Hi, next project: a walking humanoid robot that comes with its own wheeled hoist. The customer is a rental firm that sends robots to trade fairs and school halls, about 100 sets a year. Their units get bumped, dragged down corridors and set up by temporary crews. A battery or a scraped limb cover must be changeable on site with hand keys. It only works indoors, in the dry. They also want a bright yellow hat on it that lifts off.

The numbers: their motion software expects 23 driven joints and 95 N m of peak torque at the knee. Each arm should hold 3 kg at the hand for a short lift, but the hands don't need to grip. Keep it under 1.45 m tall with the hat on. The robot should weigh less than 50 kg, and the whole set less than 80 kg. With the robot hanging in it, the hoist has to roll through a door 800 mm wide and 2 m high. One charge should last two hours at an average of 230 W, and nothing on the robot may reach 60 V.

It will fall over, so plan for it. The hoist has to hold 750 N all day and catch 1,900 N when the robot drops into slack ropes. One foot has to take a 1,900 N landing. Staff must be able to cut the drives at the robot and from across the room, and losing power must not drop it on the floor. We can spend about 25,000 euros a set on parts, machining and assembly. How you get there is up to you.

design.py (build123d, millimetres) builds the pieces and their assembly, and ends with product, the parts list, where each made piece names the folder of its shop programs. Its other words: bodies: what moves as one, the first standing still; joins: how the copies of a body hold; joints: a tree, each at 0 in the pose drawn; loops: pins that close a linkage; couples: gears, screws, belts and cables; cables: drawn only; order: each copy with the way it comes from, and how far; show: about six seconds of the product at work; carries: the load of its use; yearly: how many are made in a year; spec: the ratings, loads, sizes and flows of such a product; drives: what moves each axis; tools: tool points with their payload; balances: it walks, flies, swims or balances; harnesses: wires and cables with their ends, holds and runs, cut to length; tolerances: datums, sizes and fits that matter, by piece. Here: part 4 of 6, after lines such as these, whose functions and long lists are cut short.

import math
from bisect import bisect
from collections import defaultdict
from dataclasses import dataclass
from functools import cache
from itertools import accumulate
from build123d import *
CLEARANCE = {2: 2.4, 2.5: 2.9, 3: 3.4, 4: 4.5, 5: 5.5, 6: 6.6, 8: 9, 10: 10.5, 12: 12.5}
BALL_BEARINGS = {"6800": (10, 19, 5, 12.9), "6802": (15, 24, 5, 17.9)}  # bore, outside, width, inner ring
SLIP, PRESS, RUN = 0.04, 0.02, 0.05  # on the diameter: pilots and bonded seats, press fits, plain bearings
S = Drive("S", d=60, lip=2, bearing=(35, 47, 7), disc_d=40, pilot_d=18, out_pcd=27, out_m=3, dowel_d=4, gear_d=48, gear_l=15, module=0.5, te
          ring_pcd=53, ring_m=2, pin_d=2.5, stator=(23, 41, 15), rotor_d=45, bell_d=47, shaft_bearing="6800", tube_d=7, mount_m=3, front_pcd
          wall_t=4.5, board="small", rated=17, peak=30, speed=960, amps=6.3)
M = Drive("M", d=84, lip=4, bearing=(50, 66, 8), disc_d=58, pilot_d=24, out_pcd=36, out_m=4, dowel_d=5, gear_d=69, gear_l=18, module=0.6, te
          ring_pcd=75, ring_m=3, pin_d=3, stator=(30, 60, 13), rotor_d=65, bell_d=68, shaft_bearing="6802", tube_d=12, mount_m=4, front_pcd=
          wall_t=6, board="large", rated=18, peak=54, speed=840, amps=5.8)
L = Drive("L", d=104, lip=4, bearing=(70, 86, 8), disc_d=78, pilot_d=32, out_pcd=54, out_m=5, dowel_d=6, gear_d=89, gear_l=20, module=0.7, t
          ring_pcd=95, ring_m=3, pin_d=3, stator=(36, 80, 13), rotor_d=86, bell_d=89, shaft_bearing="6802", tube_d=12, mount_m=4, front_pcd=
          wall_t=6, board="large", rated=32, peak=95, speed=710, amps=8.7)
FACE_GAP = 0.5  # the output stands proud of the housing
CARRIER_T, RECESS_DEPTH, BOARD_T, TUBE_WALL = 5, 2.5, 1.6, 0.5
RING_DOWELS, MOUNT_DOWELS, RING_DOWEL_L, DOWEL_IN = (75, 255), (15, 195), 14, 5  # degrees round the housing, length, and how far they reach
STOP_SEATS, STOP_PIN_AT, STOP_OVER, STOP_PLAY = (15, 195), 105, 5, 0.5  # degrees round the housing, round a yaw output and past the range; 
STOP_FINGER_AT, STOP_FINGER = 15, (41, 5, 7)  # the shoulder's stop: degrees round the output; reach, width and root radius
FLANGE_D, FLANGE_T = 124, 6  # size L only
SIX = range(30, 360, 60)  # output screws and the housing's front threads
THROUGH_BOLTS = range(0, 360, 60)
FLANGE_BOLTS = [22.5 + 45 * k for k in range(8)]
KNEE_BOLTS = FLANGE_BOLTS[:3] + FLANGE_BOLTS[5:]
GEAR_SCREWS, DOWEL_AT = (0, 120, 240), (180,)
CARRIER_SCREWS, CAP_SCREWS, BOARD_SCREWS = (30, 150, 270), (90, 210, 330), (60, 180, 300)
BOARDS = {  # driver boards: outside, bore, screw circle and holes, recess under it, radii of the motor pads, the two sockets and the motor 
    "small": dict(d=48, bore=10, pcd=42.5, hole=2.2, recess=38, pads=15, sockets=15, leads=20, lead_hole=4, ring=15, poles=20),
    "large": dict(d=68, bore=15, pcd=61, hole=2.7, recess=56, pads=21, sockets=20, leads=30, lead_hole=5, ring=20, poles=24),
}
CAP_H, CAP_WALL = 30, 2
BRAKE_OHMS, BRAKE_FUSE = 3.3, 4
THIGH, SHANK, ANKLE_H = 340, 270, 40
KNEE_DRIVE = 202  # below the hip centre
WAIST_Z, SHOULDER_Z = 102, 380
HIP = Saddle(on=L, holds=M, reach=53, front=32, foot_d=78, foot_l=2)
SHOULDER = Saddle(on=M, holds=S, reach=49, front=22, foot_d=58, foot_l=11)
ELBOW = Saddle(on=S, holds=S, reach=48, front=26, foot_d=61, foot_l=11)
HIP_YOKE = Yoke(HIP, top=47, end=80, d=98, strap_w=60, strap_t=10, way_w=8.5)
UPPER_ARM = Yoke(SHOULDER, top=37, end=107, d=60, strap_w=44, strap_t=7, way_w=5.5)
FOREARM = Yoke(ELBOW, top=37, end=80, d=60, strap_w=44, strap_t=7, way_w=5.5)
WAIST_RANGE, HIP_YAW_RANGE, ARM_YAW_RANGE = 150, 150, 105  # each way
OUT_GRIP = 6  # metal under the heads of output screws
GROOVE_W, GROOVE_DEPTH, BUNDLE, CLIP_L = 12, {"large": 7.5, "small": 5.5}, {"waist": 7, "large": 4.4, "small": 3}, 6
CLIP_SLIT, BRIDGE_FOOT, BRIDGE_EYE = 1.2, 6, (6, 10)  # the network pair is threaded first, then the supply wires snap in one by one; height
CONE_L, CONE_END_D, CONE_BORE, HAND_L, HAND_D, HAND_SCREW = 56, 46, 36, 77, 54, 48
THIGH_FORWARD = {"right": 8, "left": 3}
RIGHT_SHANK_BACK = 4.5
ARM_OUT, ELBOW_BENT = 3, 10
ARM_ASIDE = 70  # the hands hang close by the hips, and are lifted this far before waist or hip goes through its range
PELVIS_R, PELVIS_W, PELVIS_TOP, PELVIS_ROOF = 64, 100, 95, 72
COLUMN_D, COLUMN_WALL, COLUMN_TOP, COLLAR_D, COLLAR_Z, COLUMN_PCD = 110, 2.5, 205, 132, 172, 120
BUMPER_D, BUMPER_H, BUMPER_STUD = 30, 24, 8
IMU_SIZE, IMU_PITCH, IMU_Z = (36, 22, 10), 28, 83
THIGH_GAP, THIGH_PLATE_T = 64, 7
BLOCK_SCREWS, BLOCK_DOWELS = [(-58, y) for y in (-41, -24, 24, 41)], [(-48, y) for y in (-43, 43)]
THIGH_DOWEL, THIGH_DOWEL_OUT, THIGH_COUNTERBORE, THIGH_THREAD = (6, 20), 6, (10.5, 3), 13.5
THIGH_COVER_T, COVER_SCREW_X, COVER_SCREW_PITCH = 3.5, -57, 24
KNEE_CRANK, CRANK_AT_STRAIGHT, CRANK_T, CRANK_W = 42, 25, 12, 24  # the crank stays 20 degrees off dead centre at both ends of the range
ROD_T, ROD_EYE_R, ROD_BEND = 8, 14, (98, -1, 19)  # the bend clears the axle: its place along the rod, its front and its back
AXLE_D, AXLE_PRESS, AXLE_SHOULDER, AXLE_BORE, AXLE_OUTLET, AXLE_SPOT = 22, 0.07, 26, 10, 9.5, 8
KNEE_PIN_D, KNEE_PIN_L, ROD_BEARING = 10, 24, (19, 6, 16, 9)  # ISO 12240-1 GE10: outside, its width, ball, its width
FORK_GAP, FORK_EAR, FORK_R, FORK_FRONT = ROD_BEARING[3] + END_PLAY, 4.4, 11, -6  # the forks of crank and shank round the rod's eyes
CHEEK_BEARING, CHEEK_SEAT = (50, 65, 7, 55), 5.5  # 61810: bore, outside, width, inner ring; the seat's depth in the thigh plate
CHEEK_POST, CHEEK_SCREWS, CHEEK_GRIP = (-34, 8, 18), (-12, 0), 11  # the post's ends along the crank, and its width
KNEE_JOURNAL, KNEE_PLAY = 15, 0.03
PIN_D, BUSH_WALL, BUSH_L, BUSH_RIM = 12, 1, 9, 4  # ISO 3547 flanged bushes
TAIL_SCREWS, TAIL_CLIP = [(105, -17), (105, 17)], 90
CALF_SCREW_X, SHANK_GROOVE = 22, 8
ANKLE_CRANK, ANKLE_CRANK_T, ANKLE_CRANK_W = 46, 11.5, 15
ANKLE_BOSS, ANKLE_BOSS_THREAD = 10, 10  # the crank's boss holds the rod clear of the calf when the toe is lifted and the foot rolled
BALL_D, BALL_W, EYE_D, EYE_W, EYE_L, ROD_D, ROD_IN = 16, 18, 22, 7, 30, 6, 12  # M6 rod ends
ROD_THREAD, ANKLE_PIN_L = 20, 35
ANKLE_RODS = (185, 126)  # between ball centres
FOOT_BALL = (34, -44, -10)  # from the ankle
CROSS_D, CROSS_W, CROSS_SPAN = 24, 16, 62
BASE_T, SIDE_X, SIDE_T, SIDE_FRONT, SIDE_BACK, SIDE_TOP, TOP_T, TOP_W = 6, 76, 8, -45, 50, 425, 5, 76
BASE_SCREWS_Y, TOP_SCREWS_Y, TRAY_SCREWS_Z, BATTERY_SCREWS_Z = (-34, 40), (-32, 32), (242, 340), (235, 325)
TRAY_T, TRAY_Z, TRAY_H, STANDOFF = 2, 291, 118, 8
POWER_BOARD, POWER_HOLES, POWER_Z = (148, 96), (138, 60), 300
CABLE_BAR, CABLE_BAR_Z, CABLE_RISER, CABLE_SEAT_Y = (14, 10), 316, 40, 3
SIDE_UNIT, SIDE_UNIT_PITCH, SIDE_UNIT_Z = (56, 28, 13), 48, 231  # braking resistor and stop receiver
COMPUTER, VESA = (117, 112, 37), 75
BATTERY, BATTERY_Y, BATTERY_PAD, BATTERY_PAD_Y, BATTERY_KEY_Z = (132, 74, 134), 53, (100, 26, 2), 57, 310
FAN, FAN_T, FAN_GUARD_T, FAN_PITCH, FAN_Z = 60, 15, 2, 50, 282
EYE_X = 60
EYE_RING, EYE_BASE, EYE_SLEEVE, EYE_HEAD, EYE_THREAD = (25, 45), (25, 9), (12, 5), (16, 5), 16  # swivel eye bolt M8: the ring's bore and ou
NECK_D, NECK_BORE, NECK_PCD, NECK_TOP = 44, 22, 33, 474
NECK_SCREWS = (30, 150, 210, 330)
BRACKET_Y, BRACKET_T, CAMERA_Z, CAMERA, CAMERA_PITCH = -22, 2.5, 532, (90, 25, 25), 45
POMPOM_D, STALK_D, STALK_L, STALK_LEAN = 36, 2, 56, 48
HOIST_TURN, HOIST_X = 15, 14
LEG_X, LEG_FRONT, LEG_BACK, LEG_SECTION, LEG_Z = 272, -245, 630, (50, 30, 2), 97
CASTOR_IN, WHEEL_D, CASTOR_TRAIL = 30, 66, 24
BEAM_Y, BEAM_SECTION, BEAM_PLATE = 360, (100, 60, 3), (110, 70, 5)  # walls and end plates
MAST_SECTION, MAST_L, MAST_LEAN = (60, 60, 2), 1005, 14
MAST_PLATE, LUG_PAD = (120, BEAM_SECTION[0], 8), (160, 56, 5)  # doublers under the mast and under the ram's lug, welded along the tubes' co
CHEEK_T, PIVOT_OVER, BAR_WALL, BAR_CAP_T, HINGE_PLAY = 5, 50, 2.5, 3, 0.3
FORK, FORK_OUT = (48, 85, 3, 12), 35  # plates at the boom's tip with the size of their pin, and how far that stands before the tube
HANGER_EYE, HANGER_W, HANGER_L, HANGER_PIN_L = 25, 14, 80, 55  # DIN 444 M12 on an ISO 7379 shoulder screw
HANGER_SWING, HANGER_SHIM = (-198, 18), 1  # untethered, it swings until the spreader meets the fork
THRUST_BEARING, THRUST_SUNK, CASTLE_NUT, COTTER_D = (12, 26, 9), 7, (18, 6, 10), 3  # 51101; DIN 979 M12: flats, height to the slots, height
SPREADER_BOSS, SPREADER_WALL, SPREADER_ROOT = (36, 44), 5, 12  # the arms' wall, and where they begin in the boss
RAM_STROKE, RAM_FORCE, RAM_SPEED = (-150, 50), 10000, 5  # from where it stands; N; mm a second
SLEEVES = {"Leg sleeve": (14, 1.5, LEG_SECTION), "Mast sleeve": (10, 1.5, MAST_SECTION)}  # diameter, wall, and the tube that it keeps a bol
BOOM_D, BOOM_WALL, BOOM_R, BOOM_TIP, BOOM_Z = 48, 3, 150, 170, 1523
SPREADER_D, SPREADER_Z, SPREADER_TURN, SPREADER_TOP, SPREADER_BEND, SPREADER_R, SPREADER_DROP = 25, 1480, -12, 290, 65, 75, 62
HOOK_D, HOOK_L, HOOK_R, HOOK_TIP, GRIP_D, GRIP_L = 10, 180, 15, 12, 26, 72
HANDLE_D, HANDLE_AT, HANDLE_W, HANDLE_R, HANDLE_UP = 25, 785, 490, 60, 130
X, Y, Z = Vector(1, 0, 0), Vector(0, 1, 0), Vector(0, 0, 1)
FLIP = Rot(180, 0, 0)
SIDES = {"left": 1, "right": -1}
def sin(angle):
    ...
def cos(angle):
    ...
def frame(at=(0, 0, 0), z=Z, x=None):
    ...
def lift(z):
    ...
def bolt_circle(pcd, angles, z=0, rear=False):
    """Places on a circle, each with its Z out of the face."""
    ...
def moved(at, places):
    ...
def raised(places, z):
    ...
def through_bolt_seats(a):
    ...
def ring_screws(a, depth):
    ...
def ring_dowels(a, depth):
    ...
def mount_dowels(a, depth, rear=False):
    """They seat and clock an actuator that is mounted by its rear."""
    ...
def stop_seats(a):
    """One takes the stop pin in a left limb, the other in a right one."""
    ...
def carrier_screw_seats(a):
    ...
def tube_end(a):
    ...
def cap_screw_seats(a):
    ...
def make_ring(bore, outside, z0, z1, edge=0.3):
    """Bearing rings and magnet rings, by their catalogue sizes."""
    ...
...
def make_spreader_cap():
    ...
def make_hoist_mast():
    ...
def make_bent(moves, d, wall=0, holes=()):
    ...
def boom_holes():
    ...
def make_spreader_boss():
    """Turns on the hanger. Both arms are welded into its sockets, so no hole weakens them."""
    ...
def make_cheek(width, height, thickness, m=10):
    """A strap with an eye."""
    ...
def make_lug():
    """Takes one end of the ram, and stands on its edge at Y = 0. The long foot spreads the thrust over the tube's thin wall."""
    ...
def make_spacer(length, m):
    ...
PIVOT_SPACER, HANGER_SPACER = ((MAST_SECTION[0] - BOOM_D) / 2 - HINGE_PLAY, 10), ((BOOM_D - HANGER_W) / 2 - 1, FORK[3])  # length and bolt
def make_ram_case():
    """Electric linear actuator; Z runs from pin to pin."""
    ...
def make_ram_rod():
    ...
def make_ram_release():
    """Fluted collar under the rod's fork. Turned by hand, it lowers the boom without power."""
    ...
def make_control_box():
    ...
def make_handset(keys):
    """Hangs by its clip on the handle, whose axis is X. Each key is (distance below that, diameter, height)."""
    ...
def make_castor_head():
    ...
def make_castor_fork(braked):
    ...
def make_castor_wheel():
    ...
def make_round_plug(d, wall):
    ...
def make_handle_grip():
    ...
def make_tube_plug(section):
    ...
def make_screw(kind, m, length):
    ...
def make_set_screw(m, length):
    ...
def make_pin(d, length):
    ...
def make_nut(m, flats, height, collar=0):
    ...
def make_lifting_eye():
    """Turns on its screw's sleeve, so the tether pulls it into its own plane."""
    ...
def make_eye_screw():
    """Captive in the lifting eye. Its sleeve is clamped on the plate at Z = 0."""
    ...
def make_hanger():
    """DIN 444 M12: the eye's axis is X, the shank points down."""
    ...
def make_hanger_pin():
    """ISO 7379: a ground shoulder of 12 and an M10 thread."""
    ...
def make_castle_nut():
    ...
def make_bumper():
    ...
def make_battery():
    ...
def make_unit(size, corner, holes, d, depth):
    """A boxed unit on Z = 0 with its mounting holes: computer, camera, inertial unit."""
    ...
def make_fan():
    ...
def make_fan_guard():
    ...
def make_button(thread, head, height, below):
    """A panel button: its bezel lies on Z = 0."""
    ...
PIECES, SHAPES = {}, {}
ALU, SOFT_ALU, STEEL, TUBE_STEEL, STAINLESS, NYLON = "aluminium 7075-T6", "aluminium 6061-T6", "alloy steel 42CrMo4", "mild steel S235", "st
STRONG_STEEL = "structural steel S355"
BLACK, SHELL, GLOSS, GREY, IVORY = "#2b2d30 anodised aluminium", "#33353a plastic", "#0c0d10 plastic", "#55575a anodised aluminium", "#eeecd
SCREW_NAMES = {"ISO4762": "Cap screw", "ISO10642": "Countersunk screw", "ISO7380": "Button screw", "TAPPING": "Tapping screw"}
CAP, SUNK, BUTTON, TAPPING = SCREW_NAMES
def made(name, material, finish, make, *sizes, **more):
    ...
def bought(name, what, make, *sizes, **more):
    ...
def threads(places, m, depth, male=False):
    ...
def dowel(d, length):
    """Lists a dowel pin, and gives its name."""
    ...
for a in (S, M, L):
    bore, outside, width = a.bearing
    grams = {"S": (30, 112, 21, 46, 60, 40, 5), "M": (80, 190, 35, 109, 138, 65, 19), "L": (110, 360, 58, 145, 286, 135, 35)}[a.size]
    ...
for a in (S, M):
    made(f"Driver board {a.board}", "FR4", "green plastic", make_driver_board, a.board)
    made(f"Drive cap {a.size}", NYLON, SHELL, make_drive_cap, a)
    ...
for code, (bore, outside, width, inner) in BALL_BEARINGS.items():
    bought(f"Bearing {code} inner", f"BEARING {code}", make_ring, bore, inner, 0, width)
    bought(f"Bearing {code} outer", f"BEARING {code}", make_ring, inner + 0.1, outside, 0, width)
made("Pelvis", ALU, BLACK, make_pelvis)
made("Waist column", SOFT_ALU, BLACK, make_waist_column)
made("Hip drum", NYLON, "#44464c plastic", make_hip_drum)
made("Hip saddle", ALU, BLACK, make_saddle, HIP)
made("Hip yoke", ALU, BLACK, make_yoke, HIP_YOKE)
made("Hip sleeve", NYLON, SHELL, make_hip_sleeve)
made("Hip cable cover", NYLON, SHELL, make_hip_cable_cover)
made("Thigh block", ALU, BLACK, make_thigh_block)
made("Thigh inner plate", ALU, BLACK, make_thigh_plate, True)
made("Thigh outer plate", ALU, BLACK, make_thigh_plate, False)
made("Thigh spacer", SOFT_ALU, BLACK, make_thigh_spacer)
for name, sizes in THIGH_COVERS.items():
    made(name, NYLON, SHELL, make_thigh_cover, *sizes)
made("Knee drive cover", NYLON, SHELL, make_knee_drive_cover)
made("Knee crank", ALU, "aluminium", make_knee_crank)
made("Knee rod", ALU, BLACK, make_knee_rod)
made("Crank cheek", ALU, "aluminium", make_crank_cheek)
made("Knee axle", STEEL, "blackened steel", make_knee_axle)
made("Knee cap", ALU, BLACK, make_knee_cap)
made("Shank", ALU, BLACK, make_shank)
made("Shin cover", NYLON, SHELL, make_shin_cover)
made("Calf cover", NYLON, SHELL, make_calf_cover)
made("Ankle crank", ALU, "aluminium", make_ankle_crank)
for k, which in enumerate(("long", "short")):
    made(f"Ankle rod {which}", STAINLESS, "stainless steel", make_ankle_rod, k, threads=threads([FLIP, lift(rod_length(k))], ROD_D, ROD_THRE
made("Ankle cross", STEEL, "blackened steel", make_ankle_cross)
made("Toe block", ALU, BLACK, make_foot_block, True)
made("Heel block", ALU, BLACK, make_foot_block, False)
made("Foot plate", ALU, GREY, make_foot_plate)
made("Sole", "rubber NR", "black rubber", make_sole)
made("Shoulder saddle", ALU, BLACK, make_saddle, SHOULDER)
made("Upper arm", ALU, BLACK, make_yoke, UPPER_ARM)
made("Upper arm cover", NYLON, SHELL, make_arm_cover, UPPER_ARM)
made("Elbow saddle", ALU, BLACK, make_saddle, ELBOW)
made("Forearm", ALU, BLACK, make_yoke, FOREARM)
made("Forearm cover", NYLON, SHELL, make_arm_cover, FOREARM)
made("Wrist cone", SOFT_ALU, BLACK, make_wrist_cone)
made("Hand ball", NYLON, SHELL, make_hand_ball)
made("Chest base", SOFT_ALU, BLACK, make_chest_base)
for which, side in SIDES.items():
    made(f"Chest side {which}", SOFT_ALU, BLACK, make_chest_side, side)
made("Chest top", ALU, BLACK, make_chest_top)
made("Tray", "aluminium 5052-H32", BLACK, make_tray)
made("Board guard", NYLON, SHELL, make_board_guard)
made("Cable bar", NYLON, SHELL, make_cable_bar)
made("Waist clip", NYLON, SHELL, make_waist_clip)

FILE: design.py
for which, sizes in (("leg", (M, "large")), ("shoulder", (M, "small")), ("arm", (S, "small"))):
    made(f"Cable bridge {which}", NYLON, SHELL, make_cable_bridge, *sizes)
made("Power board", "FR4", "black plastic", make_power_board)
made("Chest front", NYLON, SHELL, make_chest_front)
made("Chest back", NYLON, SHELL, make_chest_back)
made("Battery hatch", NYLON, SHELL, make_battery_hatch)
made("Battery pad", "rubber NR", "black rubber", make_battery_pad)
made("Neck collar", NYLON, GLOSS, make_neck_collar)
made("Neck", SOFT_ALU, BLACK, make_neck)
made("Head bracket", STRONG_STEEL, "zinc steel", make_head_bracket)
made("Head front", NYLON, SHELL, make_head_front)
made("Head back", NYLON, SHELL, make_head_back)
made("Visor", "resin", GLOSS, make_visor)  # smoked
made("Hat", NYLON, "#f5d814 plastic", make_hat)
made("Pompom stalk", STAINLESS, "stainless steel", make_stalk)
made("Hoist leg", TUBE_STEEL, IVORY, make_hoist_leg)
made("Hoist beam", TUBE_STEEL, IVORY, make_hoist_beam)
made("Beam plate", TUBE_STEEL, IVORY, make_hoist_plate, BEAM_PLATE)
made("Mast plate", TUBE_STEEL, IVORY, make_hoist_plate, MAST_PLATE)
made("Lug pad", TUBE_STEEL, IVORY, make_hoist_plate, LUG_PAD)
made("Hoist mast", TUBE_STEEL, IVORY, make_hoist_mast)
made("Hoist cheek", TUBE_STEEL, IVORY, make_cheek, LUG_W, 2 * PIVOT_OVER, CHEEK_T)
made("Hoist lug", TUBE_STEEL, IVORY, make_lug)
made("Hoist handle", TUBE_STEEL, IVORY, make_bent, HANDLE_MOVES, HANDLE_D, BAR_WALL)
made("Hoist boom", STRONG_STEEL, IVORY, make_bent, BOOM_MOVES, BOOM_D, BOOM_WALL, boom_holes())
made("Boom fork", TUBE_STEEL, IVORY, make_cheek, *FORK)
made("Spreader", STRONG_STEEL, IVORY, make_bent, SPREADER_MOVES, SPREADER_D, SPREADER_WALL)
made("Spreader boss", STRONG_STEEL, IVORY, make_spreader_boss)
made("Spreader cap", TUBE_STEEL, IVORY, make_spreader_cap)
made("Spreader hook", STRONG_STEEL, IVORY, make_bent, HOOK_MOVES, HOOK_D)
made("Pivot spacer", "acetal (POM)", "white plastic", make_spacer, *PIVOT_SPACER)
made("Hanger spacer", "acetal (POM)", "white plastic", make_spacer, *HANGER_SPACER)
for name, sizes in SLEEVES.items():
    made(name, STAINLESS, "stainless steel", make_crush_sleeve, *sizes)

for name, d in (("Knee bush", KNEE_JOURNAL), ("Ankle bush", PIN_D)):
    bought(name, f"steel-backed PTFE-lined flanged bush ISO 3547 {d} x {d + 2 * BUSH_WALL} x {BUSH_L}", make_bush, d, finish="zinc steel", material="steel", grams=4)
bought("Knee pin", f"hardened dowel pin ISO 8734 {KNEE_PIN_D} x {KNEE_PIN_L}", make_pin, KNEE_PIN_D, KNEE_PIN_L, finish="steel", material="steel", grams=15)
SPHERICAL = "PTFE-lined spherical plain bearing GE10, static load 21 kN"
bought("Rod bearing", SPHERICAL, make_rod_bearing, finish="steel", material="steel", grams=5)
bought("Rod bearing ball", SPHERICAL, make_rod_bearing_ball, finish="chrome", material="steel", grams=7)
for race, sizes in (("inner", (CHEEK_BEARING[0], CHEEK_BEARING[3])), ("outer", (CHEEK_BEARING[3] + 0.1, CHEEK_BEARING[1]))):
    bought(f"Cheek bearing {race}", "sealed ball bearing 61810-2RS 50 x 65 x 7", make_ring, *sizes, 0, CHEEK_BEARING[2], finish="steel", material="steel", grams=26)
ROD_END = "rod end M6 female, high misalignment"
bought("Rod end", ROD_END, make_rod_end, finish="blackened steel", material="steel", grams=18, threads=threads([frame((EYE_L, 0, 0), X)], ROD_D, ROD_IN + 2))
bought("Rod end ball", ROD_END, make_rod_end_ball, finish="chrome", material="steel", grams=13)
bought("Lock nut M6", "ISO4035 M6", make_nut, 6, 10, 3)
bought("Nut M6", "ISO7040 M6", make_nut, 6, 10, 5.2, 1.8)
bought("Nut M8", "ISO7040 M8", make_nut, 8, 13, 6.8, 2.4)
bought("Nut M10", "ISO7040 M10", make_nut, 10, 16, 8.4, 3)
bought("Set screw M5x6", "ISO4026 M5x6", make_set_screw, 5, 6)
bought("Ankle pin", "ISO2338 12x35", make_pin, PIN_D, ANKLE_PIN_L)
for which, hole in (("inlet", AXLE_BORE), ("outlet", AXLE_OUTLET)):
    bought(f"Cable bush {which}", f"nylon cable bush for a hole of {hole}", make_cable_bush, hole, finish="black plastic", material="PA6", grams=0.2)
SWIVEL_EYE = f"swivel eye bolt M8 x {EYE_THREAD}, grade 10, 300 kg in any direction"
bought("Lifting eye", SWIVEL_EYE, make_lifting_eye, finish="#d8401c paint", material="steel", grams=78)
bought("Lifting eye screw", SWIVEL_EYE, make_eye_screw, finish="zinc steel", material="steel", grams=18, threads=threads([Pos()], 8, EYE_THREAD, male=True))
bought("Pelvis bumper", "rubber buffer 30 x 24 with M5 stud", make_bumper, finish="black rubber", material="rubber", grams=22, threads=threads([Pos()], 5, BUMPER_STUD - 1, male=True))
bought("Insert M3", "INSERT M3x6", make_ring, 3, 4, -6, 0, 0.1)
bought("Standoff", f"STANDOFF M3x{STANDOFF}", make_ring, 3, 4.2, 0, STANDOFF, 0.1)
bought("Battery", "lithium-ion battery pack 11S3P 39.6 V 460 Wh with protection board, thermistor, on/off key and charge socket", make_battery, finish="#20242c plastic", material="ABS", grams=2700)
bought("Computer", "mini computer, 14 cores, 19 V 65 W, with wireless network", make_unit, COMPUTER, 12, four(VESA / 2, VESA / 2), 4, 8, finish="#3a3d44 plastic", material="aluminium", grams=550,
       threads=threads([hole * FLIP for hole in four(VESA / 2, VESA / 2)], 4, 8))
CAMERA_HOLES = [Pos(x, 0) for x, _ in CAMERA_SCREWS]
bought("Depth camera", "stereo depth camera 90 x 25 x 25, USB 5 V 3 W", make_unit, CAMERA, 12, CAMERA_HOLES, 3, 5, finish="aluminium", material="aluminium", grams=72,
       threads=threads([hole * FLIP for hole in CAMERA_HOLES], 3, 5))
bought("Inertial unit", "inertial measurement unit 5 V 0.3 W, serial", make_unit, IMU_SIZE, 2, moved(IMU.inverse(), imu_screws()), CLEARANCE[3], IMU_SIZE[2], finish=BLACK, material="aluminium", grams=12)
bought("Fan", "fan 60 x 15, 12 V 2 W", make_fan, finish="black plastic", material="PBT-GF30", grams=40)
bought("Fan guard", "finger guard 60", make_fan_guard, finish="black plastic", material="PA6", grams=4)
for name, what, grams in (("Braking resistor", f"aluminium-housed braking resistor {BRAKE_OHMS} ohm, 750 J a pulse, with NC thermal switch 90 C and leads", 48),
                          ("Stop receiver", "radio stop receiver 12 V 0.5 W, two contacts that open when the signal ends", 25)):
    bought(name, what, make_unit, SIDE_UNIT, 2, SIDE_UNIT_HOLES, CLEARANCE[3], SIDE_UNIT[2], finish=BLACK, material="aluminium", grams=grams)
bought("Stop button", "emergency stop button 22 mm, two gold NC contacts, twist release", make_button, 22, 40, 26, 32, finish="#5a0d14 plastic", material="PC", grams=45)
bought("Start button", "push button 16 mm, NO contact", make_button, 16, 14, 4, 24, finish="stainless steel", material="PC", grams=12)
for d in (16, 22):
    bought(f"Panel nut M{d}", f"panel nut M{d} x 1", make_nut, d, d + 4, 3, finish="nickel", material="brass", grams=4, threads=[{"male": False, "d": d, "pitch": 1, "from": [0, 0, 0], "to": [0, 0, 3]}])
    PIECES["Stop button" if d == 22 else "Start button"]["threads"] = [{"male": True, "d": d, "pitch": 1, "from": [0, 0, 0], "to": [0, 0, -d - 8]}]
RAM_UNIT = f"electric linear actuator 24 V {RAM_FORCE} N, {RAM_STROKE[1] - RAM_STROKE[0]} stroke, self-locking, with end switches"
bought("Ram case", RAM_UNIT, make_ram_case, finish="#d8d8d0 plastic", material="aluminium", grams=2600)
bought("Ram rod", RAM_UNIT, make_ram_rod, finish="stainless steel", material="steel", grams=600)
bought("Ram release", RAM_UNIT, make_ram_release, finish="#a01c20 plastic", material="PA6", grams=30)
bought("Hanger", f"eye bolt DIN 444 M12 x {HANGER_L}, class 8.8, with pin hole", make_hanger, finish="zinc steel", material="steel", grams=100,
       threads=threads([lift(-HANGER_L) * FLIP], FORK[3], 30, male=True))
bought("Hanger pin", f"shoulder screw ISO 7379 12 x {HANGER_PIN_L}, class 12.9", make_hanger_pin, finish="blackened steel", material="steel", grams=75,
       threads=threads([lift(-HANGER_PIN_L)], 10, 16, male=True))
bought("Hanger shim", f"shim ring DIN 988 12 x 18 x {HANGER_SHIM}", make_ring, FORK[3] + RUN, 18, 0, HANGER_SHIM, 0.1, finish="steel", material="steel", grams=1.1)
bought("Castle nut", "castle nut DIN 979 M12", make_castle_nut, finish="zinc steel", material="steel", grams=10, threads=threads([FLIP], FORK[3], CASTLE_NUT[2]))
bought("Cotter", f"spring pin ISO 8752 {COTTER_D} x {CASTLE_NUT[0]}", make_pin, COTTER_D + 2 * PRESS, CASTLE_NUT[0], finish="blackened steel", material="spring steel", grams=0.7)
for race, sizes in (("lower", (THRUST_BEARING[0], THRUST_BEARING[1] - 0.2, 0, 3)), ("upper", (THRUST_BEARING[0] + 1, THRUST_BEARING[1], 3, THRUST_BEARING[2]))):
    bought(f"Thrust bearing {race}", "thrust ball bearing 51101, 12 x 26 x 9", make_ring, *sizes, finish="steel", material="steel", grams=11)
bought("Hoist control box", "hoist control box with 24 V battery, stop button and handset socket", make_control_box, finish="#e4e2d0 plastic", material="ABS", grams=2800)
bought("Hoist handset", "hoist handset with up and down keys and a clip", make_handset, [(15, 18, 2), (42, 18, 2)], finish="#e4e2d0 plastic", material="ABS", grams=110)
bought("Stop transmitter", "hand-held radio stop with its own cells and a clip", make_handset, [(20, 32, 18)], finish="#3a3d44 plastic", material="ABS", grams=150)
for which, kind in (("Castor", ""), ("Braked castor", " and a brake for wheel and swivel")):
    castor = f"swivel castor {WHEEL_D} mm, 150 kg, with tapped head{kind}"
    bought(f"{which} head", castor, make_castor_head, finish="#9a9c98 paint", material="steel", grams=70, threads=threads([Pos()], 10, 14))
    bought(f"{which} fork", castor, make_castor_fork, bool(kind), finish="#9a9c98 paint", material="steel", grams=160 if kind else 130)
    bought(f"{which} wheel", castor, make_castor_wheel, finish="#5c605c plastic", material="PA6", grams=80)
bought("Mast plug", "ribbed tube plug 60 x 60", make_tube_plug, MAST_SECTION, finish="#c8c8c0 plastic", material="LDPE", grams=16)
bought("Leg plug", "ribbed tube plug 50 x 30", make_tube_plug, LEG_SECTION, finish="#c8c8c0 plastic", material="LDPE", grams=8)
bought("Boom plug", "ribbed tube plug 48", make_round_plug, BOOM_D, BOOM_WALL, finish="#c8c8c0 plastic", material="LDPE", grams=9)
bought("Hook grip", "foam grip 10 x 26 x 72", make_ring, HOOK_D - 0.4, GRIP_D, 0, GRIP_L, 2, finish="black rubber", material="foam", grams=6)
bought("Handle grip", "foam grip 25 x 34 x 100", make_handle_grip, finish="black rubber", material="foam", grams=10)
for colour, finish in (("blue", "#2248c8 plastic"), ("orange", "#f04a14 plastic")):
    bought(f"Pompom {colour}", f"felt ball {POMPOM_D} {colour}", make_pompom, POMPOM_D, 2, 20, finish=finish, material="felt", grams=3)
bought("Pompom small", "felt ball 26 blue", make_pompom, 26, 8, 5, finish="#2248c8 plastic", material="felt", grams=1)
bought("Hat eye", "felt eye 34", make_hat_eye, finish="white plastic", material="felt", grams=1)


# ---------------------------------------------------------------- placing, joining and order

PLACES, BODIES = defaultdict(list), defaultdict(list, pelvis=[])
JOINS, JOINTS, LOOPS, COUPLES, DRIVES, TOOLS, ACTUATORS = [], [], [], [], [], [], {}
HIP_Z = ANKLE_H + THIGH * cos(THIGH_FORWARD["right"]) + SHANK * cos(RIGHT_SHANK_BACK)
TRUNK = lift(HIP_Z)
HOIST = Rot(0, 0, HOIST_TURN) * Pos(HOIST_X, 0, 0)


def point(at, *where):
    return (at * Pos(*where)).position


def heading(at, way=Z):
    return point(at, way) - at.position


def copy_of(piece, body, at):
    PLACES[piece].append(at)
    BODIES[body].append(name := f"{piece}-{len(PLACES[piece])}")
    return name


def copies(piece):
    return [at * SHAPES[piece]() for at in PLACES[piece]]


class Steps(list):
    """The steps of one assembly or sub-assembly."""

    def put(self, piece, body, at, way=Z, travel=60, join=None):
        name = copy_of(piece, body, at)
        self.append({"put": [name], "from": heading(at, way), "travel": travel} if self else {"put": [name]})
        if join:
            JOINS.append([name, *join])
        return name

    def unit(self, parts, way, travel):
        """The parts of one bought unit, each (piece, body, place)."""
        names = [copy_of(*part) for part in parts]
        self.append({"put": names, "from": way, "travel": travel} if self else {"put": names})
        return names

    def screws(self, body, kind, m, length, places, sunk=1):
        piece = f"{SCREW_NAMES[kind]} {(size := f'{m}x{length}' if kind == TAPPING else f'M{m}x{length}')}"
        if piece not in PIECES:
            bought(piece, f"{kind} {size}", make_screw, kind, m, length, finish="steel" if kind == CAP else "blackened steel")
        ways = defaultdict(list)
        for place in places:
            ways[tuple(round(v, 6) for v in heading(place))].append(copy_of(piece, body, place))
        self.extend({"put": names, "from": way, "travel": length + sunk} for way, names in ways.items())

    def clip(self, piece, body, at, link):
        """Bonds a cable clip in."""
        return {"by": self.put(piece, body, at, X, 15, join=(link, "glue")), "at": at.position, "along": heading(at)}

    def take(self, name, steps, way, travel=60):
        ORDER.append({"group": name, "steps": steps})
        self.append({"put": [f"@{name}"], "from": way, "travel": travel})


ORDER = Steps()


def hinge(name, on, moves, at, axis, limits=None, pose=0, **more):
    """A driven joint's limits are the controller's. Waist, hip yaw, shoulder pitch and shoulder yaw meet a hard stop just beyond them."""
    JOINTS.append({"name": name, "type": "hinge", "on": on, "moves": moves, "at": at, "axis": axis, **more} | ({"range": [limit - pose for limit in limits]} if limits else {}))


def drive(joint, actuator_name, lever=1.0, motors=1, **more):
    unit = ACTUATORS[actuator_name]
    a = unit["size"]
    DRIVES.append({"joint": joint, "by": [unit["stator"], unit["rotor"]], "rated": int(a.rated * lever * motors), "peak": int(a.peak * lever * motors), "speed": a.speed, "brake": False, **more})


def actuator(name, a, fixed, moving, at, out, cable=None, rear_mounted=False, stop=None):
    """Builds one actuator and gives its steps. at places the housing on the body fixed, out the output disc on the body moving.
    cable: the bundle that runs through it; stop: where its stop pin stands, in degrees round the output."""
    spins, back, size = f"{name} rotor", heading(at, -Z), a.size
    steps, output, motor, spindle = Steps(), Steps(), Steps(), Steps()
    steps.put(f"Housing {size}", fixed, at)
    *_, planets, sun = steps.unit([(f"Reducer {size} ring", fixed, at), (f"Reducer {size} output", moving, out), (f"Reducer {size} carrier", moving, out), (f"Reducer {size} sun", spins, at)], -back, 20)
    outer, inner = steps.unit([(f"Output bearing {size} outer", fixed, at), (f"Output bearing {size} inner", moving, out)], -back, 10)
    disc = output.put(f"Output disc {size}", moving, out)
    output.put(dowel(a.dowel_d, 16 if a is S else 20), moving, out * bolt_circle(a.out_pcd, DOWEL_AT, 4, rear=True)[0], -Z, 25, join=(disc, "press"))
    tube = output.put(f"Cable tube {size}", moving, out, -Z, 15, join=(disc, "glue"))
    steps.take(f"{name} output", output, -back, a.length + 10)
    steps.screws(moving, SUNK, a.out_m, 12 if a is S else 16, moved(out, bolt_circle(a.out_pcd, GEAR_SCREWS)))
    front = steps.put(f"Bearing housing {size}", fixed, at, travel=20)
    for place in ring_dowels(a, a.housing_front + DOWEL_IN):
        steps.put(dowel(a.pin_d, RING_DOWEL_L), fixed, at * place, travel=25, join=(front, "press"))
    steps.screws(fixed, CAP, a.ring_m, 16, moved(at, ring_screws(a, a.lip + 1)), 5)
    if stop:
        place = min(moved(at, stop_seats(a)), key=lambda seat_at: (point(seat_at) - point(out * bolt_circle(a.ring_pcd, [stop])[0])).length)
        steps.put(f"Stop pin {size}", fixed, place * lift(-a.ring_front), travel=20, join=(front, "glue"))

    carrier = motor.put(f"Stator carrier {size}", fixed, at)
    width = BALL_BEARINGS[a.shaft_bearing][2]
    races = [motor.unit([(f"Bearing {a.shaft_bearing} {race}", body, at * lift(-a.stator_front - k * width)) for race, body in (("outer", fixed), ("inner", spins))], -back, 15) for k in (2, 1)]
    stator = motor.put(f"Stator {size}", fixed, at, travel=20, join=(carrier, "glue"))
    shaft = spindle.put(f"Rotor shaft {size}", spins, at)
    bell = spindle.put(f"Rotor bell {size}", spins, at, travel=30, join=(shaft, "press"))
    rotor = spindle.put(f"Rotor {size}", spins, at, -Z, 20, join=(bell, "glue"))
    spindle.put(f"Tube bush {a.board}", spins, at * lift(RECESS_DEPTH - a.length), -Z, 10, join=(shaft, "press"))
    motor.take(f"{name} spindle", spindle, -back, 30)
    motor.put(f"Rotor encoder ring {size}", spins, at, -Z, 15, join=(shaft, "glue"))

    steps.take(f"{name} motor", motor, back, 45)
    for place in mount_dowels(a, a.housing_end - DOWEL_IN, rear=True) if rear_mounted else ():
        steps.put(dowel(a.pin_d, RING_DOWEL_L), fixed, at * place, travel=15, join=(carrier, "press"))
    steps.screws(fixed, CAP, a.small_m, 8, moved(at, carrier_screw_seats(a)))
    board_at = at * lift(-a.length) * FLIP
    board = steps.put(f"Driver board {a.board}", fixed, board_at, travel=15)
    last = steps.put(f"Output encoder ring {a.board}", moving, out * lift(-tube_end(a)), -Z, 15, join=(tube, "press"))
    if cable:
        last = steps.put(f"Cable bush {size}", moving, out, travel=a.length + 10, join=(tube, "snap"))
    seats, bridge = moved(board_at, bolt_circle(BOARDS[a.board]["pcd"], BOARD_SCREWS, BOARD_T)), None
    if f"Cable bridge {cable}" in PIECES:
        last = steps.put(f"Cable bridge {cable}", fixed, board_at, travel=15)
        steps.screws(fixed, CAP, a.small_m, 6 + BRIDGE_FOOT, raised(seats[::2], BRIDGE_FOOT))
        seats, bridge = seats[1:2], {"by": last, "at": point(board_at, 0, 0, sum(BRIDGE_EYE) / 2), "along": heading(at)}
    steps.screws(fixed, CAP, a.small_m, 6, seats)

    JOINS.extend([[outer, front, "glue"], [inner, disc, "glue"], [sun, shaft, "glue"]])  # glue: retaining compound, which fills the seats' play
    JOINS.extend(join for race_out, race_in in races for join in ([race_out, carrier, "glue"], [race_in, shaft, "press"]))
    hinge(spins, fixed, spins, at.position, heading(at))
    COUPLES.append({"follows": spins, "drive": name, "ratio": a.ratio, "between": [sun, planets], "unit": True})
    ACTUATORS[name] = dict(size=a, at=at, out=out, board=board, board_at=board_at, stator=stator, rotor=rotor, bridge=bridge, ready=last, fitted=f"@{name} actuator")
    return steps


def onto_output(a, body, out, grip=OUT_GRIP, steps=ORDER):
    """The six screws that hold a link on an output disc."""
    length = max(stock for stock in (12, 16, 20, 40) if stock < grip + a.disc_end)
    steps.screws(body, CAP, a.out_m, length, moved(out, bolt_circle(a.out_pcd, SIX, grip)), 20)


def by_its_front(a, body, at, steps=ORDER):
    steps.screws(body, SUNK, a.mount_m, 10 if a is S else 12, moved(at, bolt_circle(a.front_pcd, SIX, a.wall_t - FACE_GAP)))


def by_its_rear(a, body, at, length):
    ORDER.screws(body, CAP, a.mount_m, length, moved(at, through_bolt_seats(a)), 20)


def limb_segment(y, pieces, joints, bodies, saddle_at, yoke_at, next_out):
    """A saddle with its actuator, then the yoke on that with the next actuator."""
    s, a, half_way, cable = y.saddle, y.drive, GROOVE_DEPTH[y.drive.board] / 2, "leg" if y is HIP_YOKE else "arm"
    cradled, in_line = saddle_at * lift(s.front), yoke_at * yoke_end(y)
    saddle = ORDER.put(pieces[0], bodies[0], saddle_at, -X, 12)
    onto_output(s.on, bodies[0], saddle_at * saddle_foot(s))
    in_groove = ORDER.clip(f"Groove clip {a.board}", bodies[0], saddle_at * frame((a.d / 2 + half_way, 0, -s.on.pilot_d / 2 - 4), -Z, -X), saddle)
    ORDER.take(f"{joints[0]} actuator", actuator(joints[0], a, *bodies[:2], cradled, yoke_at * lift(s.front), cable), heading(cradled, -Z), 90)
    by_its_front(a, bodies[0], cradled)
    yoke = ORDER.put(pieces[1], bodies[1], yoke_at)
    onto_output(a, bodies[1], yoke_at * lift(s.front), yoke_grip(y))
    in_way = ORDER.clip(f"Flat clip {a.board}", bodies[1], yoke_at * frame((y.window - 18, 0, y.face - half_way), X, Z), yoke)
    ORDER.take(f"{joints[1]} actuator", actuator(joints[1], a, *bodies[1:], in_line, next_out, None if y is FOREARM else cable, rear_mounted=True, stop=None if y is FOREARM else STOP_PIN_AT),
               heading(in_line), 30)
    by_its_rear(a, bodies[1], in_line, 55 if a is S else 60)
    ACTUATORS[joints[0]].update(hold=in_groove, link_at=saddle_at, shape=s)
    ACTUATORS[joints[1]].update(hold=in_way, link_at=yoke_at, shape=y)
    for joint in joints:
        drive(joint, joint)
    COVERS.put(f"Drive cap {a.size}", bodies[0], cradled, -Z, 40)
    COVERS.screws(bodies[0], CAP, a.small_m, 8, moved(cradled, cap_screw_seats(a)), CAP_H)
    COVERS.put(pieces[2], bodies[1], yoke_at, travel=30)
    COVERS.screws(bodies[1], BUTTON, 3, 6, moved(yoke_at, raised(yoke_cover_screws(y), 1.4)))


COVERS = Steps([None])  # fitted last, over the harnesses

def build_trunk():
    pelvis = ORDER.put("Pelvis", "pelvis", TRUNK)
    ORDER.put("Stop pin M", "pelvis", TRUNK * WAIST_STOP * lift(COLUMN_FOOT - M.ring_front), travel=15, join=(pelvis, "press"))
    ORDER.put("Waist clip", "pelvis", TRUNK * lift(PELVIS_ROOF), travel=40, join=(pelvis, "glue"))
    ORDER.put("Inertial unit", "pelvis", TRUNK * IMU)
    ORDER.screws("pelvis", CAP, 3, 16, moved(TRUNK, raised(imu_screws(), IMU_SIZE[2])))
    hinge("waist yaw", "pelvis", "torso", point(TRUNK, 0, 0, WAIST_Z), Z, (-WAIST_RANGE, WAIST_RANGE), after={f"{which} shoulder roll": ARM_ASIDE for which in SIDES})
    column = Steps()
    column.put("Waist column", "torso", TRUNK)
    column.take("waist yaw actuator", actuator("waist yaw", M, "torso", "pelvis", TRUNK * WAIST, TRUNK * WAIST, "waist"), Z, 110)
    by_its_front(M, "torso", TRUNK * WAIST, column)
    ORDER.take("waist", column, Z, 20)
    onto_output(M, "pelvis", TRUNK * WAIST, WAIST_Z - PELVIS_ROOF)
    drive("waist yaw", "waist yaw")

    chest, tray, top = Steps(), Steps(), Steps()
    base = chest.put("Chest base", "torso", TRUNK)
    for which, side in SIDES.items():
        chest.put(f"Chest side {which}", "torso", TRUNK)
        chest.screws("torso", SUNK, 4, 16, [TRUNK * Pos(side * SIDE_MID, y, COLUMN_TOP) * FLIP for y in BASE_SCREWS_Y])
        chest.put("Fan", "torso", TRUNK * on_chest_side(side, 0, FAN_Z))
        chest.put("Fan guard", "torso", TRUNK * on_chest_side(side, 0, FAN_Z) * lift(FAN_T))
        chest.screws("torso", BUTTON, 3, 25, moved(TRUNK, raised(fan_screws(side), FAN_T + FAN_GUARD_T)))
        chest.put("Braking resistor" if side > 0 else "Stop receiver", "torso", TRUNK * on_chest_side(side, 0, SIDE_UNIT_Z))
        chest.screws("torso", BUTTON, 3, 20, moved(TRUNK * on_chest_side(side, 0, SIDE_UNIT_Z), raised(SIDE_UNIT_HOLES, SIDE_UNIT[2])))
    chest.put("Cable bar", "torso", TRUNK, Y)
    chest.screws("torso", TAPPING, 2.9, 16, [TRUNK * on_chest_side(side, 0, CABLE_BAR_Z) for side in SIDES.values()])
    ORDER.take("chest frame", chest, Z, 20)
    ORDER.screws("torso", SUNK, 5, 16, moved(TRUNK, bolt_circle(COLUMN_PCD, THROUGH_BOLTS, BASE_TOP)))
    ORDER.put("Battery pad", "torso", TRUNK * Pos(0, BATTERY_PAD_Y, BASE_TOP), travel=10, join=(base, "glue"))
    sheet = tray.put("Tray", "torso", TRUNK * TRAY)
    for place in standoff_places():
        tray.put("Standoff", "torso", TRUNK * TRAY * place, -Z, 12, join=(sheet, "press"))
    tray.put("Computer", "torso", TRUNK * TRAY * FLIP)
    tray.screws("torso", BUTTON, 4, 8, moved(TRUNK * TRAY, four(VESA / 2, VESA / 2, TRAY_T)))
    ORDER.take("tray", tray, -Y)
    ORDER.screws("torso", BUTTON, 4, 10, moved(TRUNK * TRAY, tray_screws()))
    ORDER.put("Power board", "torso", TRUNK * POWER)
    ORDER.screws("torso", BUTTON, 3, 6, moved(TRUNK * POWER, four(POWER_HOLES[0] / 2, POWER_HOLES[1] / 2, BOARD_T)))
    top.put("Chest top", "torso", TRUNK)
    top.put("Neck", "torso", TRUNK)
    top.screws("torso", CAP, 4, 12, moved(TRUNK, bolt_circle(NECK_PCD, NECK_SCREWS, SIDE_TOP, rear=True)))
    for which, side in SIDES.items():
        eye, at = f"{which} lifting eye", TRUNK * Pos(side * EYE_X, 0, FRAME_TOP)
        hinge(eye, "torso", eye, point(at, 0, 0, EYE_SLEEVE[1] / 2), Z, slack=True)
        top.unit([("Lifting eye screw", "torso", at), ("Lifting eye", eye, at)], Z, 20)
        top.put("Nut M8", "torso", at * lift(-TOP_T) * FLIP, travel=12)
    ORDER.take("chest top", top, Z, 20)
    ORDER.screws("torso", SUNK, 4, 16, moved(TRUNK, four(SIDE_MID, TOP_SCREWS_Y[1], FRAME_TOP)))


def build_arm(which, side):
    name = lambda part: f"{which} {part}"
    pitch = TRUNK * shoulder_frame(side)
    shoulder = point(pitch, 0, 0, SHOULDER.reach)
    hanging = Pos(shoulder) * Rot(0, -side * ARM_OUT, 0)
    down, outward = heading(hanging, -Z), heading(hanging, X * side)
    elbow = shoulder + down * (UPPER_ARM.end + S.length + ELBOW.reach)
    shoulder_saddle, upper_arm = frame(shoulder, -Y, X * -side), frame(shoulder, -Y, down)
    elbow_saddle, forearm = frame(elbow, outward, -down), frame(elbow, outward, down * cos(ELBOW_BENT) - Y * sin(ELBOW_BENT))
    wrist = forearm * yoke_end(FOREARM)

    hinge(name("shoulder pitch"), "torso", name("shoulder"), shoulder, X, (-170, 170))
    hinge(name("shoulder roll"), name("shoulder"), name("upper arm"), shoulder, Y * -side, (-10, 160), ARM_OUT, after={name("shoulder pitch"): -45})
    hinge(name("shoulder yaw"), name("upper arm"), name("elbow link"), shoulder, -down, (-ARM_YAW_RANGE, ARM_YAW_RANGE), after={name("shoulder roll"): ARM_ASIDE})
    hinge(name("elbow"), name("elbow link"), name("forearm"), elbow, outward * -side, (-20, 95), ELBOW_BENT)
    hinge(name("wrist yaw"), name("forearm"), name("hand"), elbow, heading(wrist), (-ARM_YAW_RANGE, ARM_YAW_RANGE))

    ORDER.take(name("shoulder pitch actuator"), actuator(name("shoulder pitch"), M, "torso", name("shoulder"), pitch, shoulder_saddle * saddle_foot(SHOULDER), "shoulder",
                                                         rear_mounted=True, stop=STOP_FINGER_AT + 180), X * side, 30)
    by_its_rear(M, "torso", pitch, 55)
    drive(name("shoulder pitch"), name("shoulder pitch"))
    limb_segment(UPPER_ARM, ("Shoulder saddle", "Upper arm", "Upper arm cover"), (name("shoulder roll"), name("shoulder yaw")),
                 (name("shoulder"), name("upper arm"), name("elbow link")), shoulder_saddle, upper_arm, elbow_saddle * saddle_foot(ELBOW))
    limb_segment(FOREARM, ("Elbow saddle", "Forearm", "Forearm cover"), (name("elbow"), name("wrist yaw")),
                 (name("elbow link"), name("forearm"), name("hand")), elbow_saddle, forearm, wrist)
    COVERS.put("Wrist cone", name("hand"), wrist, travel=10)
    onto_output(S, name("hand"), wrist, steps=COVERS)
    ball = COVERS.put("Hand ball", name("hand"), wrist, travel=20)
    COVERS.screws(name("hand"), TAPPING, 2.9, 9.5, moved(wrist, hand_screw_seats()), 20)
    TOOLS.append({"on": ball, "at": point(wrist, 0, 0, HAND_L), "payload_kg": 3})


def build_leg(which, side):
    name = lambda part: f"{which} {part}"
    forward = THIGH_FORWARD[which]
    back = math.degrees(math.acos((HIP_Z - ANKLE_H - THIGH * cos(forward)) / SHANK))  # puts the sole on the floor
    pitch = TRUNK * hip_pitch_frame(side)
    hip, down, outward = point(pitch, 0, 0, HIP.reach), Vector(0, -sin(forward), -cos(forward)), X * side
    roll_axis = down.cross(heading(pitch)).normalized() * side
    saddle, yoke = frame(hip, roll_axis, heading(pitch, -Z)), frame(hip, roll_axis, down)
    thigh, thigh_middle = frame(hip + down * KNEE_DRIVE, outward, down), frame(hip + down * KNEE_DRIVE, X, down)
    shank = Pos(hip + down * THIGH) * Rot(back, 0, 0)
    inner, outer, knee_drive = thigh * FLIP * lift(THIGH_FACE), thigh * lift(THIGH_FACE), thigh * lift(KNEE_OUTPUT)
    crank = frame(knee_drive.position, outward, heading(shank, Vector(0, *KNEE_PIN)))
    pins = frame(point(crank, KNEE_CRANK, 0, CRANK_T), outward, down)
    body, arm_aside = name("thigh"), {name("shoulder roll"): ARM_ASIDE}

    hinge(name("hip pitch"), "pelvis", name("hip"), hip, heading(pitch) * side, (-150, 150), -forward, after=arm_aside)
    hinge(name("hip roll"), name("hip"), name("hip yoke"), hip, roll_axis * side, (-15, 90), after=arm_aside)
    hinge(name("hip yaw"), name("hip yoke"), body, hip, -down, (-HIP_YAW_RANGE, HIP_YAW_RANGE))
    hinge(name("knee"), body, name("shank"), shank.position, X, (-5, 135), round(forward + back))
    hinge(name("knee crank"), body, name("knee crank"), crank.position, X)
    hinge(name("knee rod"), name("knee crank"), name("knee rod"), pins.position, X)
    LOOPS.append({"between": [name("knee rod"), name("shank")], "at": (pins * KNEE).position, "axis": X})

    ORDER.take(name("hip pitch actuator"), actuator(name("hip pitch"), L, "pelvis", name("hip"), pitch, saddle * saddle_foot(HIP), "leg"), heading(pitch), 30)
    ORDER.screws("pelvis", CAP, L.mount_m, 12, moved(pitch, bolt_circle(L.front_pcd, FLANGE_BOLTS, FLANGE_T - L.housing_end)), L.length)
    for half in (0, 180):
        ORDER.put("Hip drum", "pelvis", pitch * Rot(0, 0, half), X, 70)
    ORDER.screws("pelvis", BUTTON, 3, 8, moved(pitch, drum_screw_seats()), L.length)
    drive(name("hip pitch"), name("hip pitch"))
    limb_segment(HIP_YOKE, ("Hip saddle", "Hip yoke", "Hip cable cover"), (name("hip roll"), name("hip yaw")), (name("hip"), name("hip yoke"), body), saddle, yoke, thigh * HIP_YAW_OUTPUT)
    for half in (0, 180):
        COVERS.put("Hip sleeve", name("hip yoke"), yoke * Rot(half, 0, 0), travel=55)
    COVERS.screws(name("hip yoke"), SUNK, 3, 8, moved(yoke, sleeve_screws(HIP_YOKE.d / 2)))

    dowelled = Steps()
    block = dowelled.put("Thigh block", body, thigh)
    for place in [plate * Pos(*at, THIGH_DOWEL_OUT - THIGH_PLATE_T - THIGH_DOWEL[1]) for plate in (inner, outer) for at in BLOCK_DOWELS]:
        dowelled.put(dowel(*THIGH_DOWEL), body, place, travel=20, join=(block, "press"))
    ORDER.take(name("thigh block"), dowelled, down, 10)
    onto_output(M, body, thigh * HIP_YAW_OUTPUT)
    in_groove = ORDER.clip("Groove clip large", body, thigh * frame((GROOVE_DEPTH["large"] / 2 - THIGH_GROOVE, 0, 6 - THIGH_GAP / 2), -Z, X), block)
    inner_plate = ORDER.put("Thigh inner plate", body, inner, travel=10)
    under_tail = ORDER.clip("Flat clip small", body, inner * frame((TAIL_CLIP, 0, GROOVE_DEPTH["small"] / 2), X, Z), inner_plate)
    ORDER.screws(body, BUTTON, 5, 16, moved(inner, thigh_screw_seats()), 4)
    ORDER.put("Thigh spacer", body, thigh_middle * spacer_frame(), -Y, 20)
    ORDER.screws(body, SUNK, 5, 16, moved(inner, spacer_screws(side)))
    ORDER.take(name("knee crank actuator"), actuator(name("knee crank"), L, body, name("knee crank"), knee_drive, crank), -outward, 55)
    ORDER.screws(body, CAP, L.mount_m, 12, moved(inner, bolt_circle(L.front_pcd, KNEE_BOLTS, FLANGE_T)), 30)
    lever = Steps()
    arm = lever.put("Knee crank", name("knee crank"), crank)
    lever.put("Knee pin", name("knee crank"), pins * lift(FORK_GAP + FORK_EAR - KNEE_PIN_L), travel=15, join=(arm, "press"))
    ORDER.take(name("knee crank set"), lever, outward, 30)
    onto_output(L, name("knee crank"), crank)
    ACTUATORS[name("knee crank")].update(hold=in_groove, onward=under_tail, link_at=thigh)
    drive(name("knee"), name("knee crank"))

    (lower_leg, fork), rod, middle = build_lower_leg(name, side, shank, back), Steps(), pins * lift(FORK_GAP / 2)
    link = rod.put("Knee rod", name("knee rod"), frame(middle.position, X, down) * lift(-ROD_T / 2))
    for owner, eye in ((name("knee crank"), middle), (name("shank"), middle * KNEE)):
        JOINS.append([rod.unit([("Rod bearing", name("knee rod"), eye), ("Rod bearing ball", owner, eye)], outward, 12)[0], link, "press"])
    lower_leg.take(name("knee rod set"), rod, heading(shank, Y), 40)
    lower_leg.put("Knee pin", name("shank"), pins * KNEE * lift(FORK_GAP + FORK_EAR - KNEE_PIN_L), travel=30, join=(fork, "press"))  # driven out from the far side
    ORDER.take(name("lower leg"), lower_leg, outward, 130)
    support = Steps()
    cheek = support.put("Crank cheek", name("knee crank"), crank)
    support.put(dowel(L.dowel_d, RING_DOWEL_L), name("knee crank"), crank * bolt_circle(L.out_pcd, DOWEL_AT, CRANK_T - RING_DOWEL_L / 2)[0], -Z, 10, join=(cheek, "press"))
    races = support.unit([("Cheek bearing inner", name("knee crank"), crank * lift(CHEEK_RACE)), ("Cheek bearing outer", body, crank * lift(CHEEK_RACE))], outward, 10)
    JOINS.append([races[0], cheek, "press"])
    ORDER.take(name("crank cheek"), support, outward, 15)
    ORDER.screws(name("knee crank"), CAP, 5, 20, moved(crank, cheek_screws(CHEEK_GRIP)), 10)
    ORDER.put("Thigh outer plate", body, outer, travel=15, join=(races[1], "glue"))
    ORDER.screws(body, BUTTON, 5, 16, moved(outer, thigh_screw_seats(spacer_screws(-side))), 4)
    for where, plate in (("inner", inner), ("outer", outer)):
        bearing = Steps()
        cap = bearing.put("Knee cap", body, plate * KNEE)
        bearing.put("Knee bush", body, plate * KNEE * lift(-THIGH_PLATE_T), -Z, 12, join=(cap, "press"))
        ORDER.take(name(f"{where} knee cap"), bearing, heading(plate), 15)
        ORDER.screws(body, SUNK, 3, 8, moved(plate * KNEE, knee_cap_screws()))
    ACTUATORS[name("ankle crank upper")]["closed"] = "@" + name("outer knee cap")

    COVERS.put("Knee drive cover", body, inner, travel=45)
    for edge in (-1, 1):  # in between the legs, from in front and from behind
        COVERS.screws(body, BUTTON, 3, 8, [inner * place for place in knee_cover_seats() if edge * place.position.Y > 0])
        COVERS[-1] = {"put": COVERS[-1]["put"], "path": [heading(inner) * 26, heading(inner, Y) * edge * 90]}
    for cover, (edge, _, _, screws) in THIGH_COVERS.items():
        COVERS.put(cover, body, thigh_middle, Y * edge, 20)
        COVERS.screws(body, SUNK, 3, 10, moved(thigh_middle, raised(screws, THIGH_COVER_T)))


def crank_angle(at, ball, rod, way):
    """Where an ankle crank stands when its rod ends at that ball on the foot; way picks the side that it points to."""
    x, y, z = point(at.inverse(), ball)
    far, rise = math.hypot(x, y), z - ANKLE_CRANK_T - ANKLE_BOSS - BALL_W / 2
    return math.degrees(math.atan2(y, x) + way * math.acos((ANKLE_CRANK**2 + far**2 + rise**2 - rod**2) / (2 * ANKLE_CRANK * far)))


def build_lower_leg(name, side, shank, back):
    """Gives the steps of shank, ankle and foot, and the shank."""
    steps, body, foot = Steps(), name("shank"), name("foot")
    ankle = Pos(point(shank, 0, 0, -SHANK))
    hinge(name("ankle pitch"), body, name("ankle cross"), ankle.position, X, (-45, 45), -round(back))
    hinge(name("ankle roll"), name("ankle cross"), foot, ankle.position, Y, (-25, 25))  # with the toe lifted from 30 to 45 degrees, the controller narrows this to 10

    link, hollow, axle_at = steps.put("Shank", body, shank), Steps(), shank * frame(z=X * side, x=-Z)
    axle = hollow.put("Knee axle", body, axle_at, join=(link, "press"))
    for which, mouth in zip(("inlet", "outlet"), AXLE_MOUTHS):
        hollow.put(f"Cable bush {which}", body, axle_at * mouth, travel=10, join=(axle, "glue"))
    steps.take(name("knee axle"), hollow, X * -side)
    in_groove = steps.clip("Flat clip small", body, shank * frame((0, GROOVE_DEPTH["small"] / 2 - SHANK_GROOVE, -44), -Z, Y), link)
    for way in (-side, side):
        steps.put("Ankle bush", body, ankle * frame((way * (CROSS_W / 2 + BUSH_WALL), 0, 0), X * way), join=(link, "press"))
        steps[-1] = {"put": steps[-1]["put"], "path": [X * -way * (BUSH_L - 0.5), Y * 40]}
    cross_at = ankle * frame(z=Y, x=X)
    steps.put("Ankle cross", name("ankle cross"), cross_at, Y, 40)
    steps.put("Ankle pin", name("ankle cross"), ankle * frame((-ANKLE_PIN_L / 2, 0, 0), X), travel=40)
    steps.put("Set screw M5x6", name("ankle cross"), cross_at * CROSS_SCREW, travel=8)
    for piece, at in (("Toe block", TOE_BLOCK), ("Heel block", HEEL_BLOCK)):
        pillow = Steps()
        block = pillow.put(piece, foot, ankle * at)
        pillow.put("Ankle bush", foot, ankle * at * frame(z=Y), -Z, 12, join=(block, "press"))
        steps.take(name(piece.lower()), pillow, heading(at, Y), 15)
    plate = steps.put("Foot plate", foot, ankle, -Z, 10)
    steps.screws(foot, SUNK, 5, 16, moved(ankle, foot_screws()))
    steps.put("Sole", foot, ankle * lift(-ANKLE_H), -Z, 10, join=(plate, "glue"))

    for k, level, way in ((1, "lower", -side), (0, "upper", side)):
        crank_name, rod_name, at = name(f"ankle crank {level}"), name(f"ankle rod {level}"), shank * ankle_drive_frame(k)
        low = ankle * frame((way * FOOT_BALL[0], *FOOT_BALL[1:]), X * way)
        crank = at * Rot(0, 0, crank_angle(at, low.position, ANKLE_RODS[k], way))
        high = crank * Pos(ANKLE_CRANK, 0, ANKLE_CRANK_T + ANKLE_BOSS + BALL_W / 2)
        along = (low.position - high.position).normalized()
        hinge(crank_name, body, crank_name, at.position, heading(at))
        JOINTS.append({"name": rod_name, "type": "ball", "on": crank_name, "moves": rod_name, "at": high.position, "axis": along})
        LOOPS.append({"between": [rod_name, foot], "type": "ball", "at": low.position})

        steps.take(f"{crank_name} actuator", actuator(crank_name, S, body, crank_name, at, crank), heading(at, -Z), 50)
        by_its_front(S, body, at, steps)
        steps.put("Ankle crank", crank_name, crank, travel=8)
        steps.screws(crank_name, CAP, S.out_m, 12, moved(crank, bolt_circle(S.out_pcd, SIX, OUT_GRIP)))
        ACTUATORS[crank_name].update(hold=in_groove, link_at=shank)
        rod = Steps()
        rod.put(f"Ankle rod {'short' if k else 'long'}", rod_name, frame(high.position + along * (EYE_L - ROD_IN), along))
        for ball, owner, inward in ((high, crank_name, along), (low, foot, -along)):
            axis = heading(ball) - inward * heading(ball).dot(inward)
            rod.put("Lock nut M6", rod_name, frame(ball.position + inward * EYE_L, inward), -Z, ROD_THREAD)
            rod.unit([("Rod end", rod_name, frame(ball.position, axis, inward)), ("Rod end ball", owner, ball)], -inward, ROD_THREAD)
        steps.take(f"{rod_name} set", rod, X * way - Y, 20)
        steps.screws(crank_name, CAP, 6, 25, [high * lift(BALL_W / 2)])
        steps.screws(foot, CAP, 6, 30, [low * lift(BALL_W / 2)])
    drive(name("ankle pitch"), name("ankle crank upper"), -FOOT_BALL[1] / ANKLE_CRANK, 2, **{"with": name("ankle roll")})
    drive(name("ankle roll"), name("ankle crank lower"), FOOT_BALL[0] / ANKLE_CRANK, 2, **{"with": name("ankle pitch")})
    COVERS.put("Calf cover", body, shank, Y, 45)
    COVERS.screws(body, BUTTON, 3, 8, moved(shank, raised(calf_screws(), 3)))
    COVERS.put("Shin cover", body, shank, -Y, 40)
    COVERS.screws(body, BUTTON, 3, 8, moved(shank, raised(shin_screws(), 3)), 12)
    return steps, link
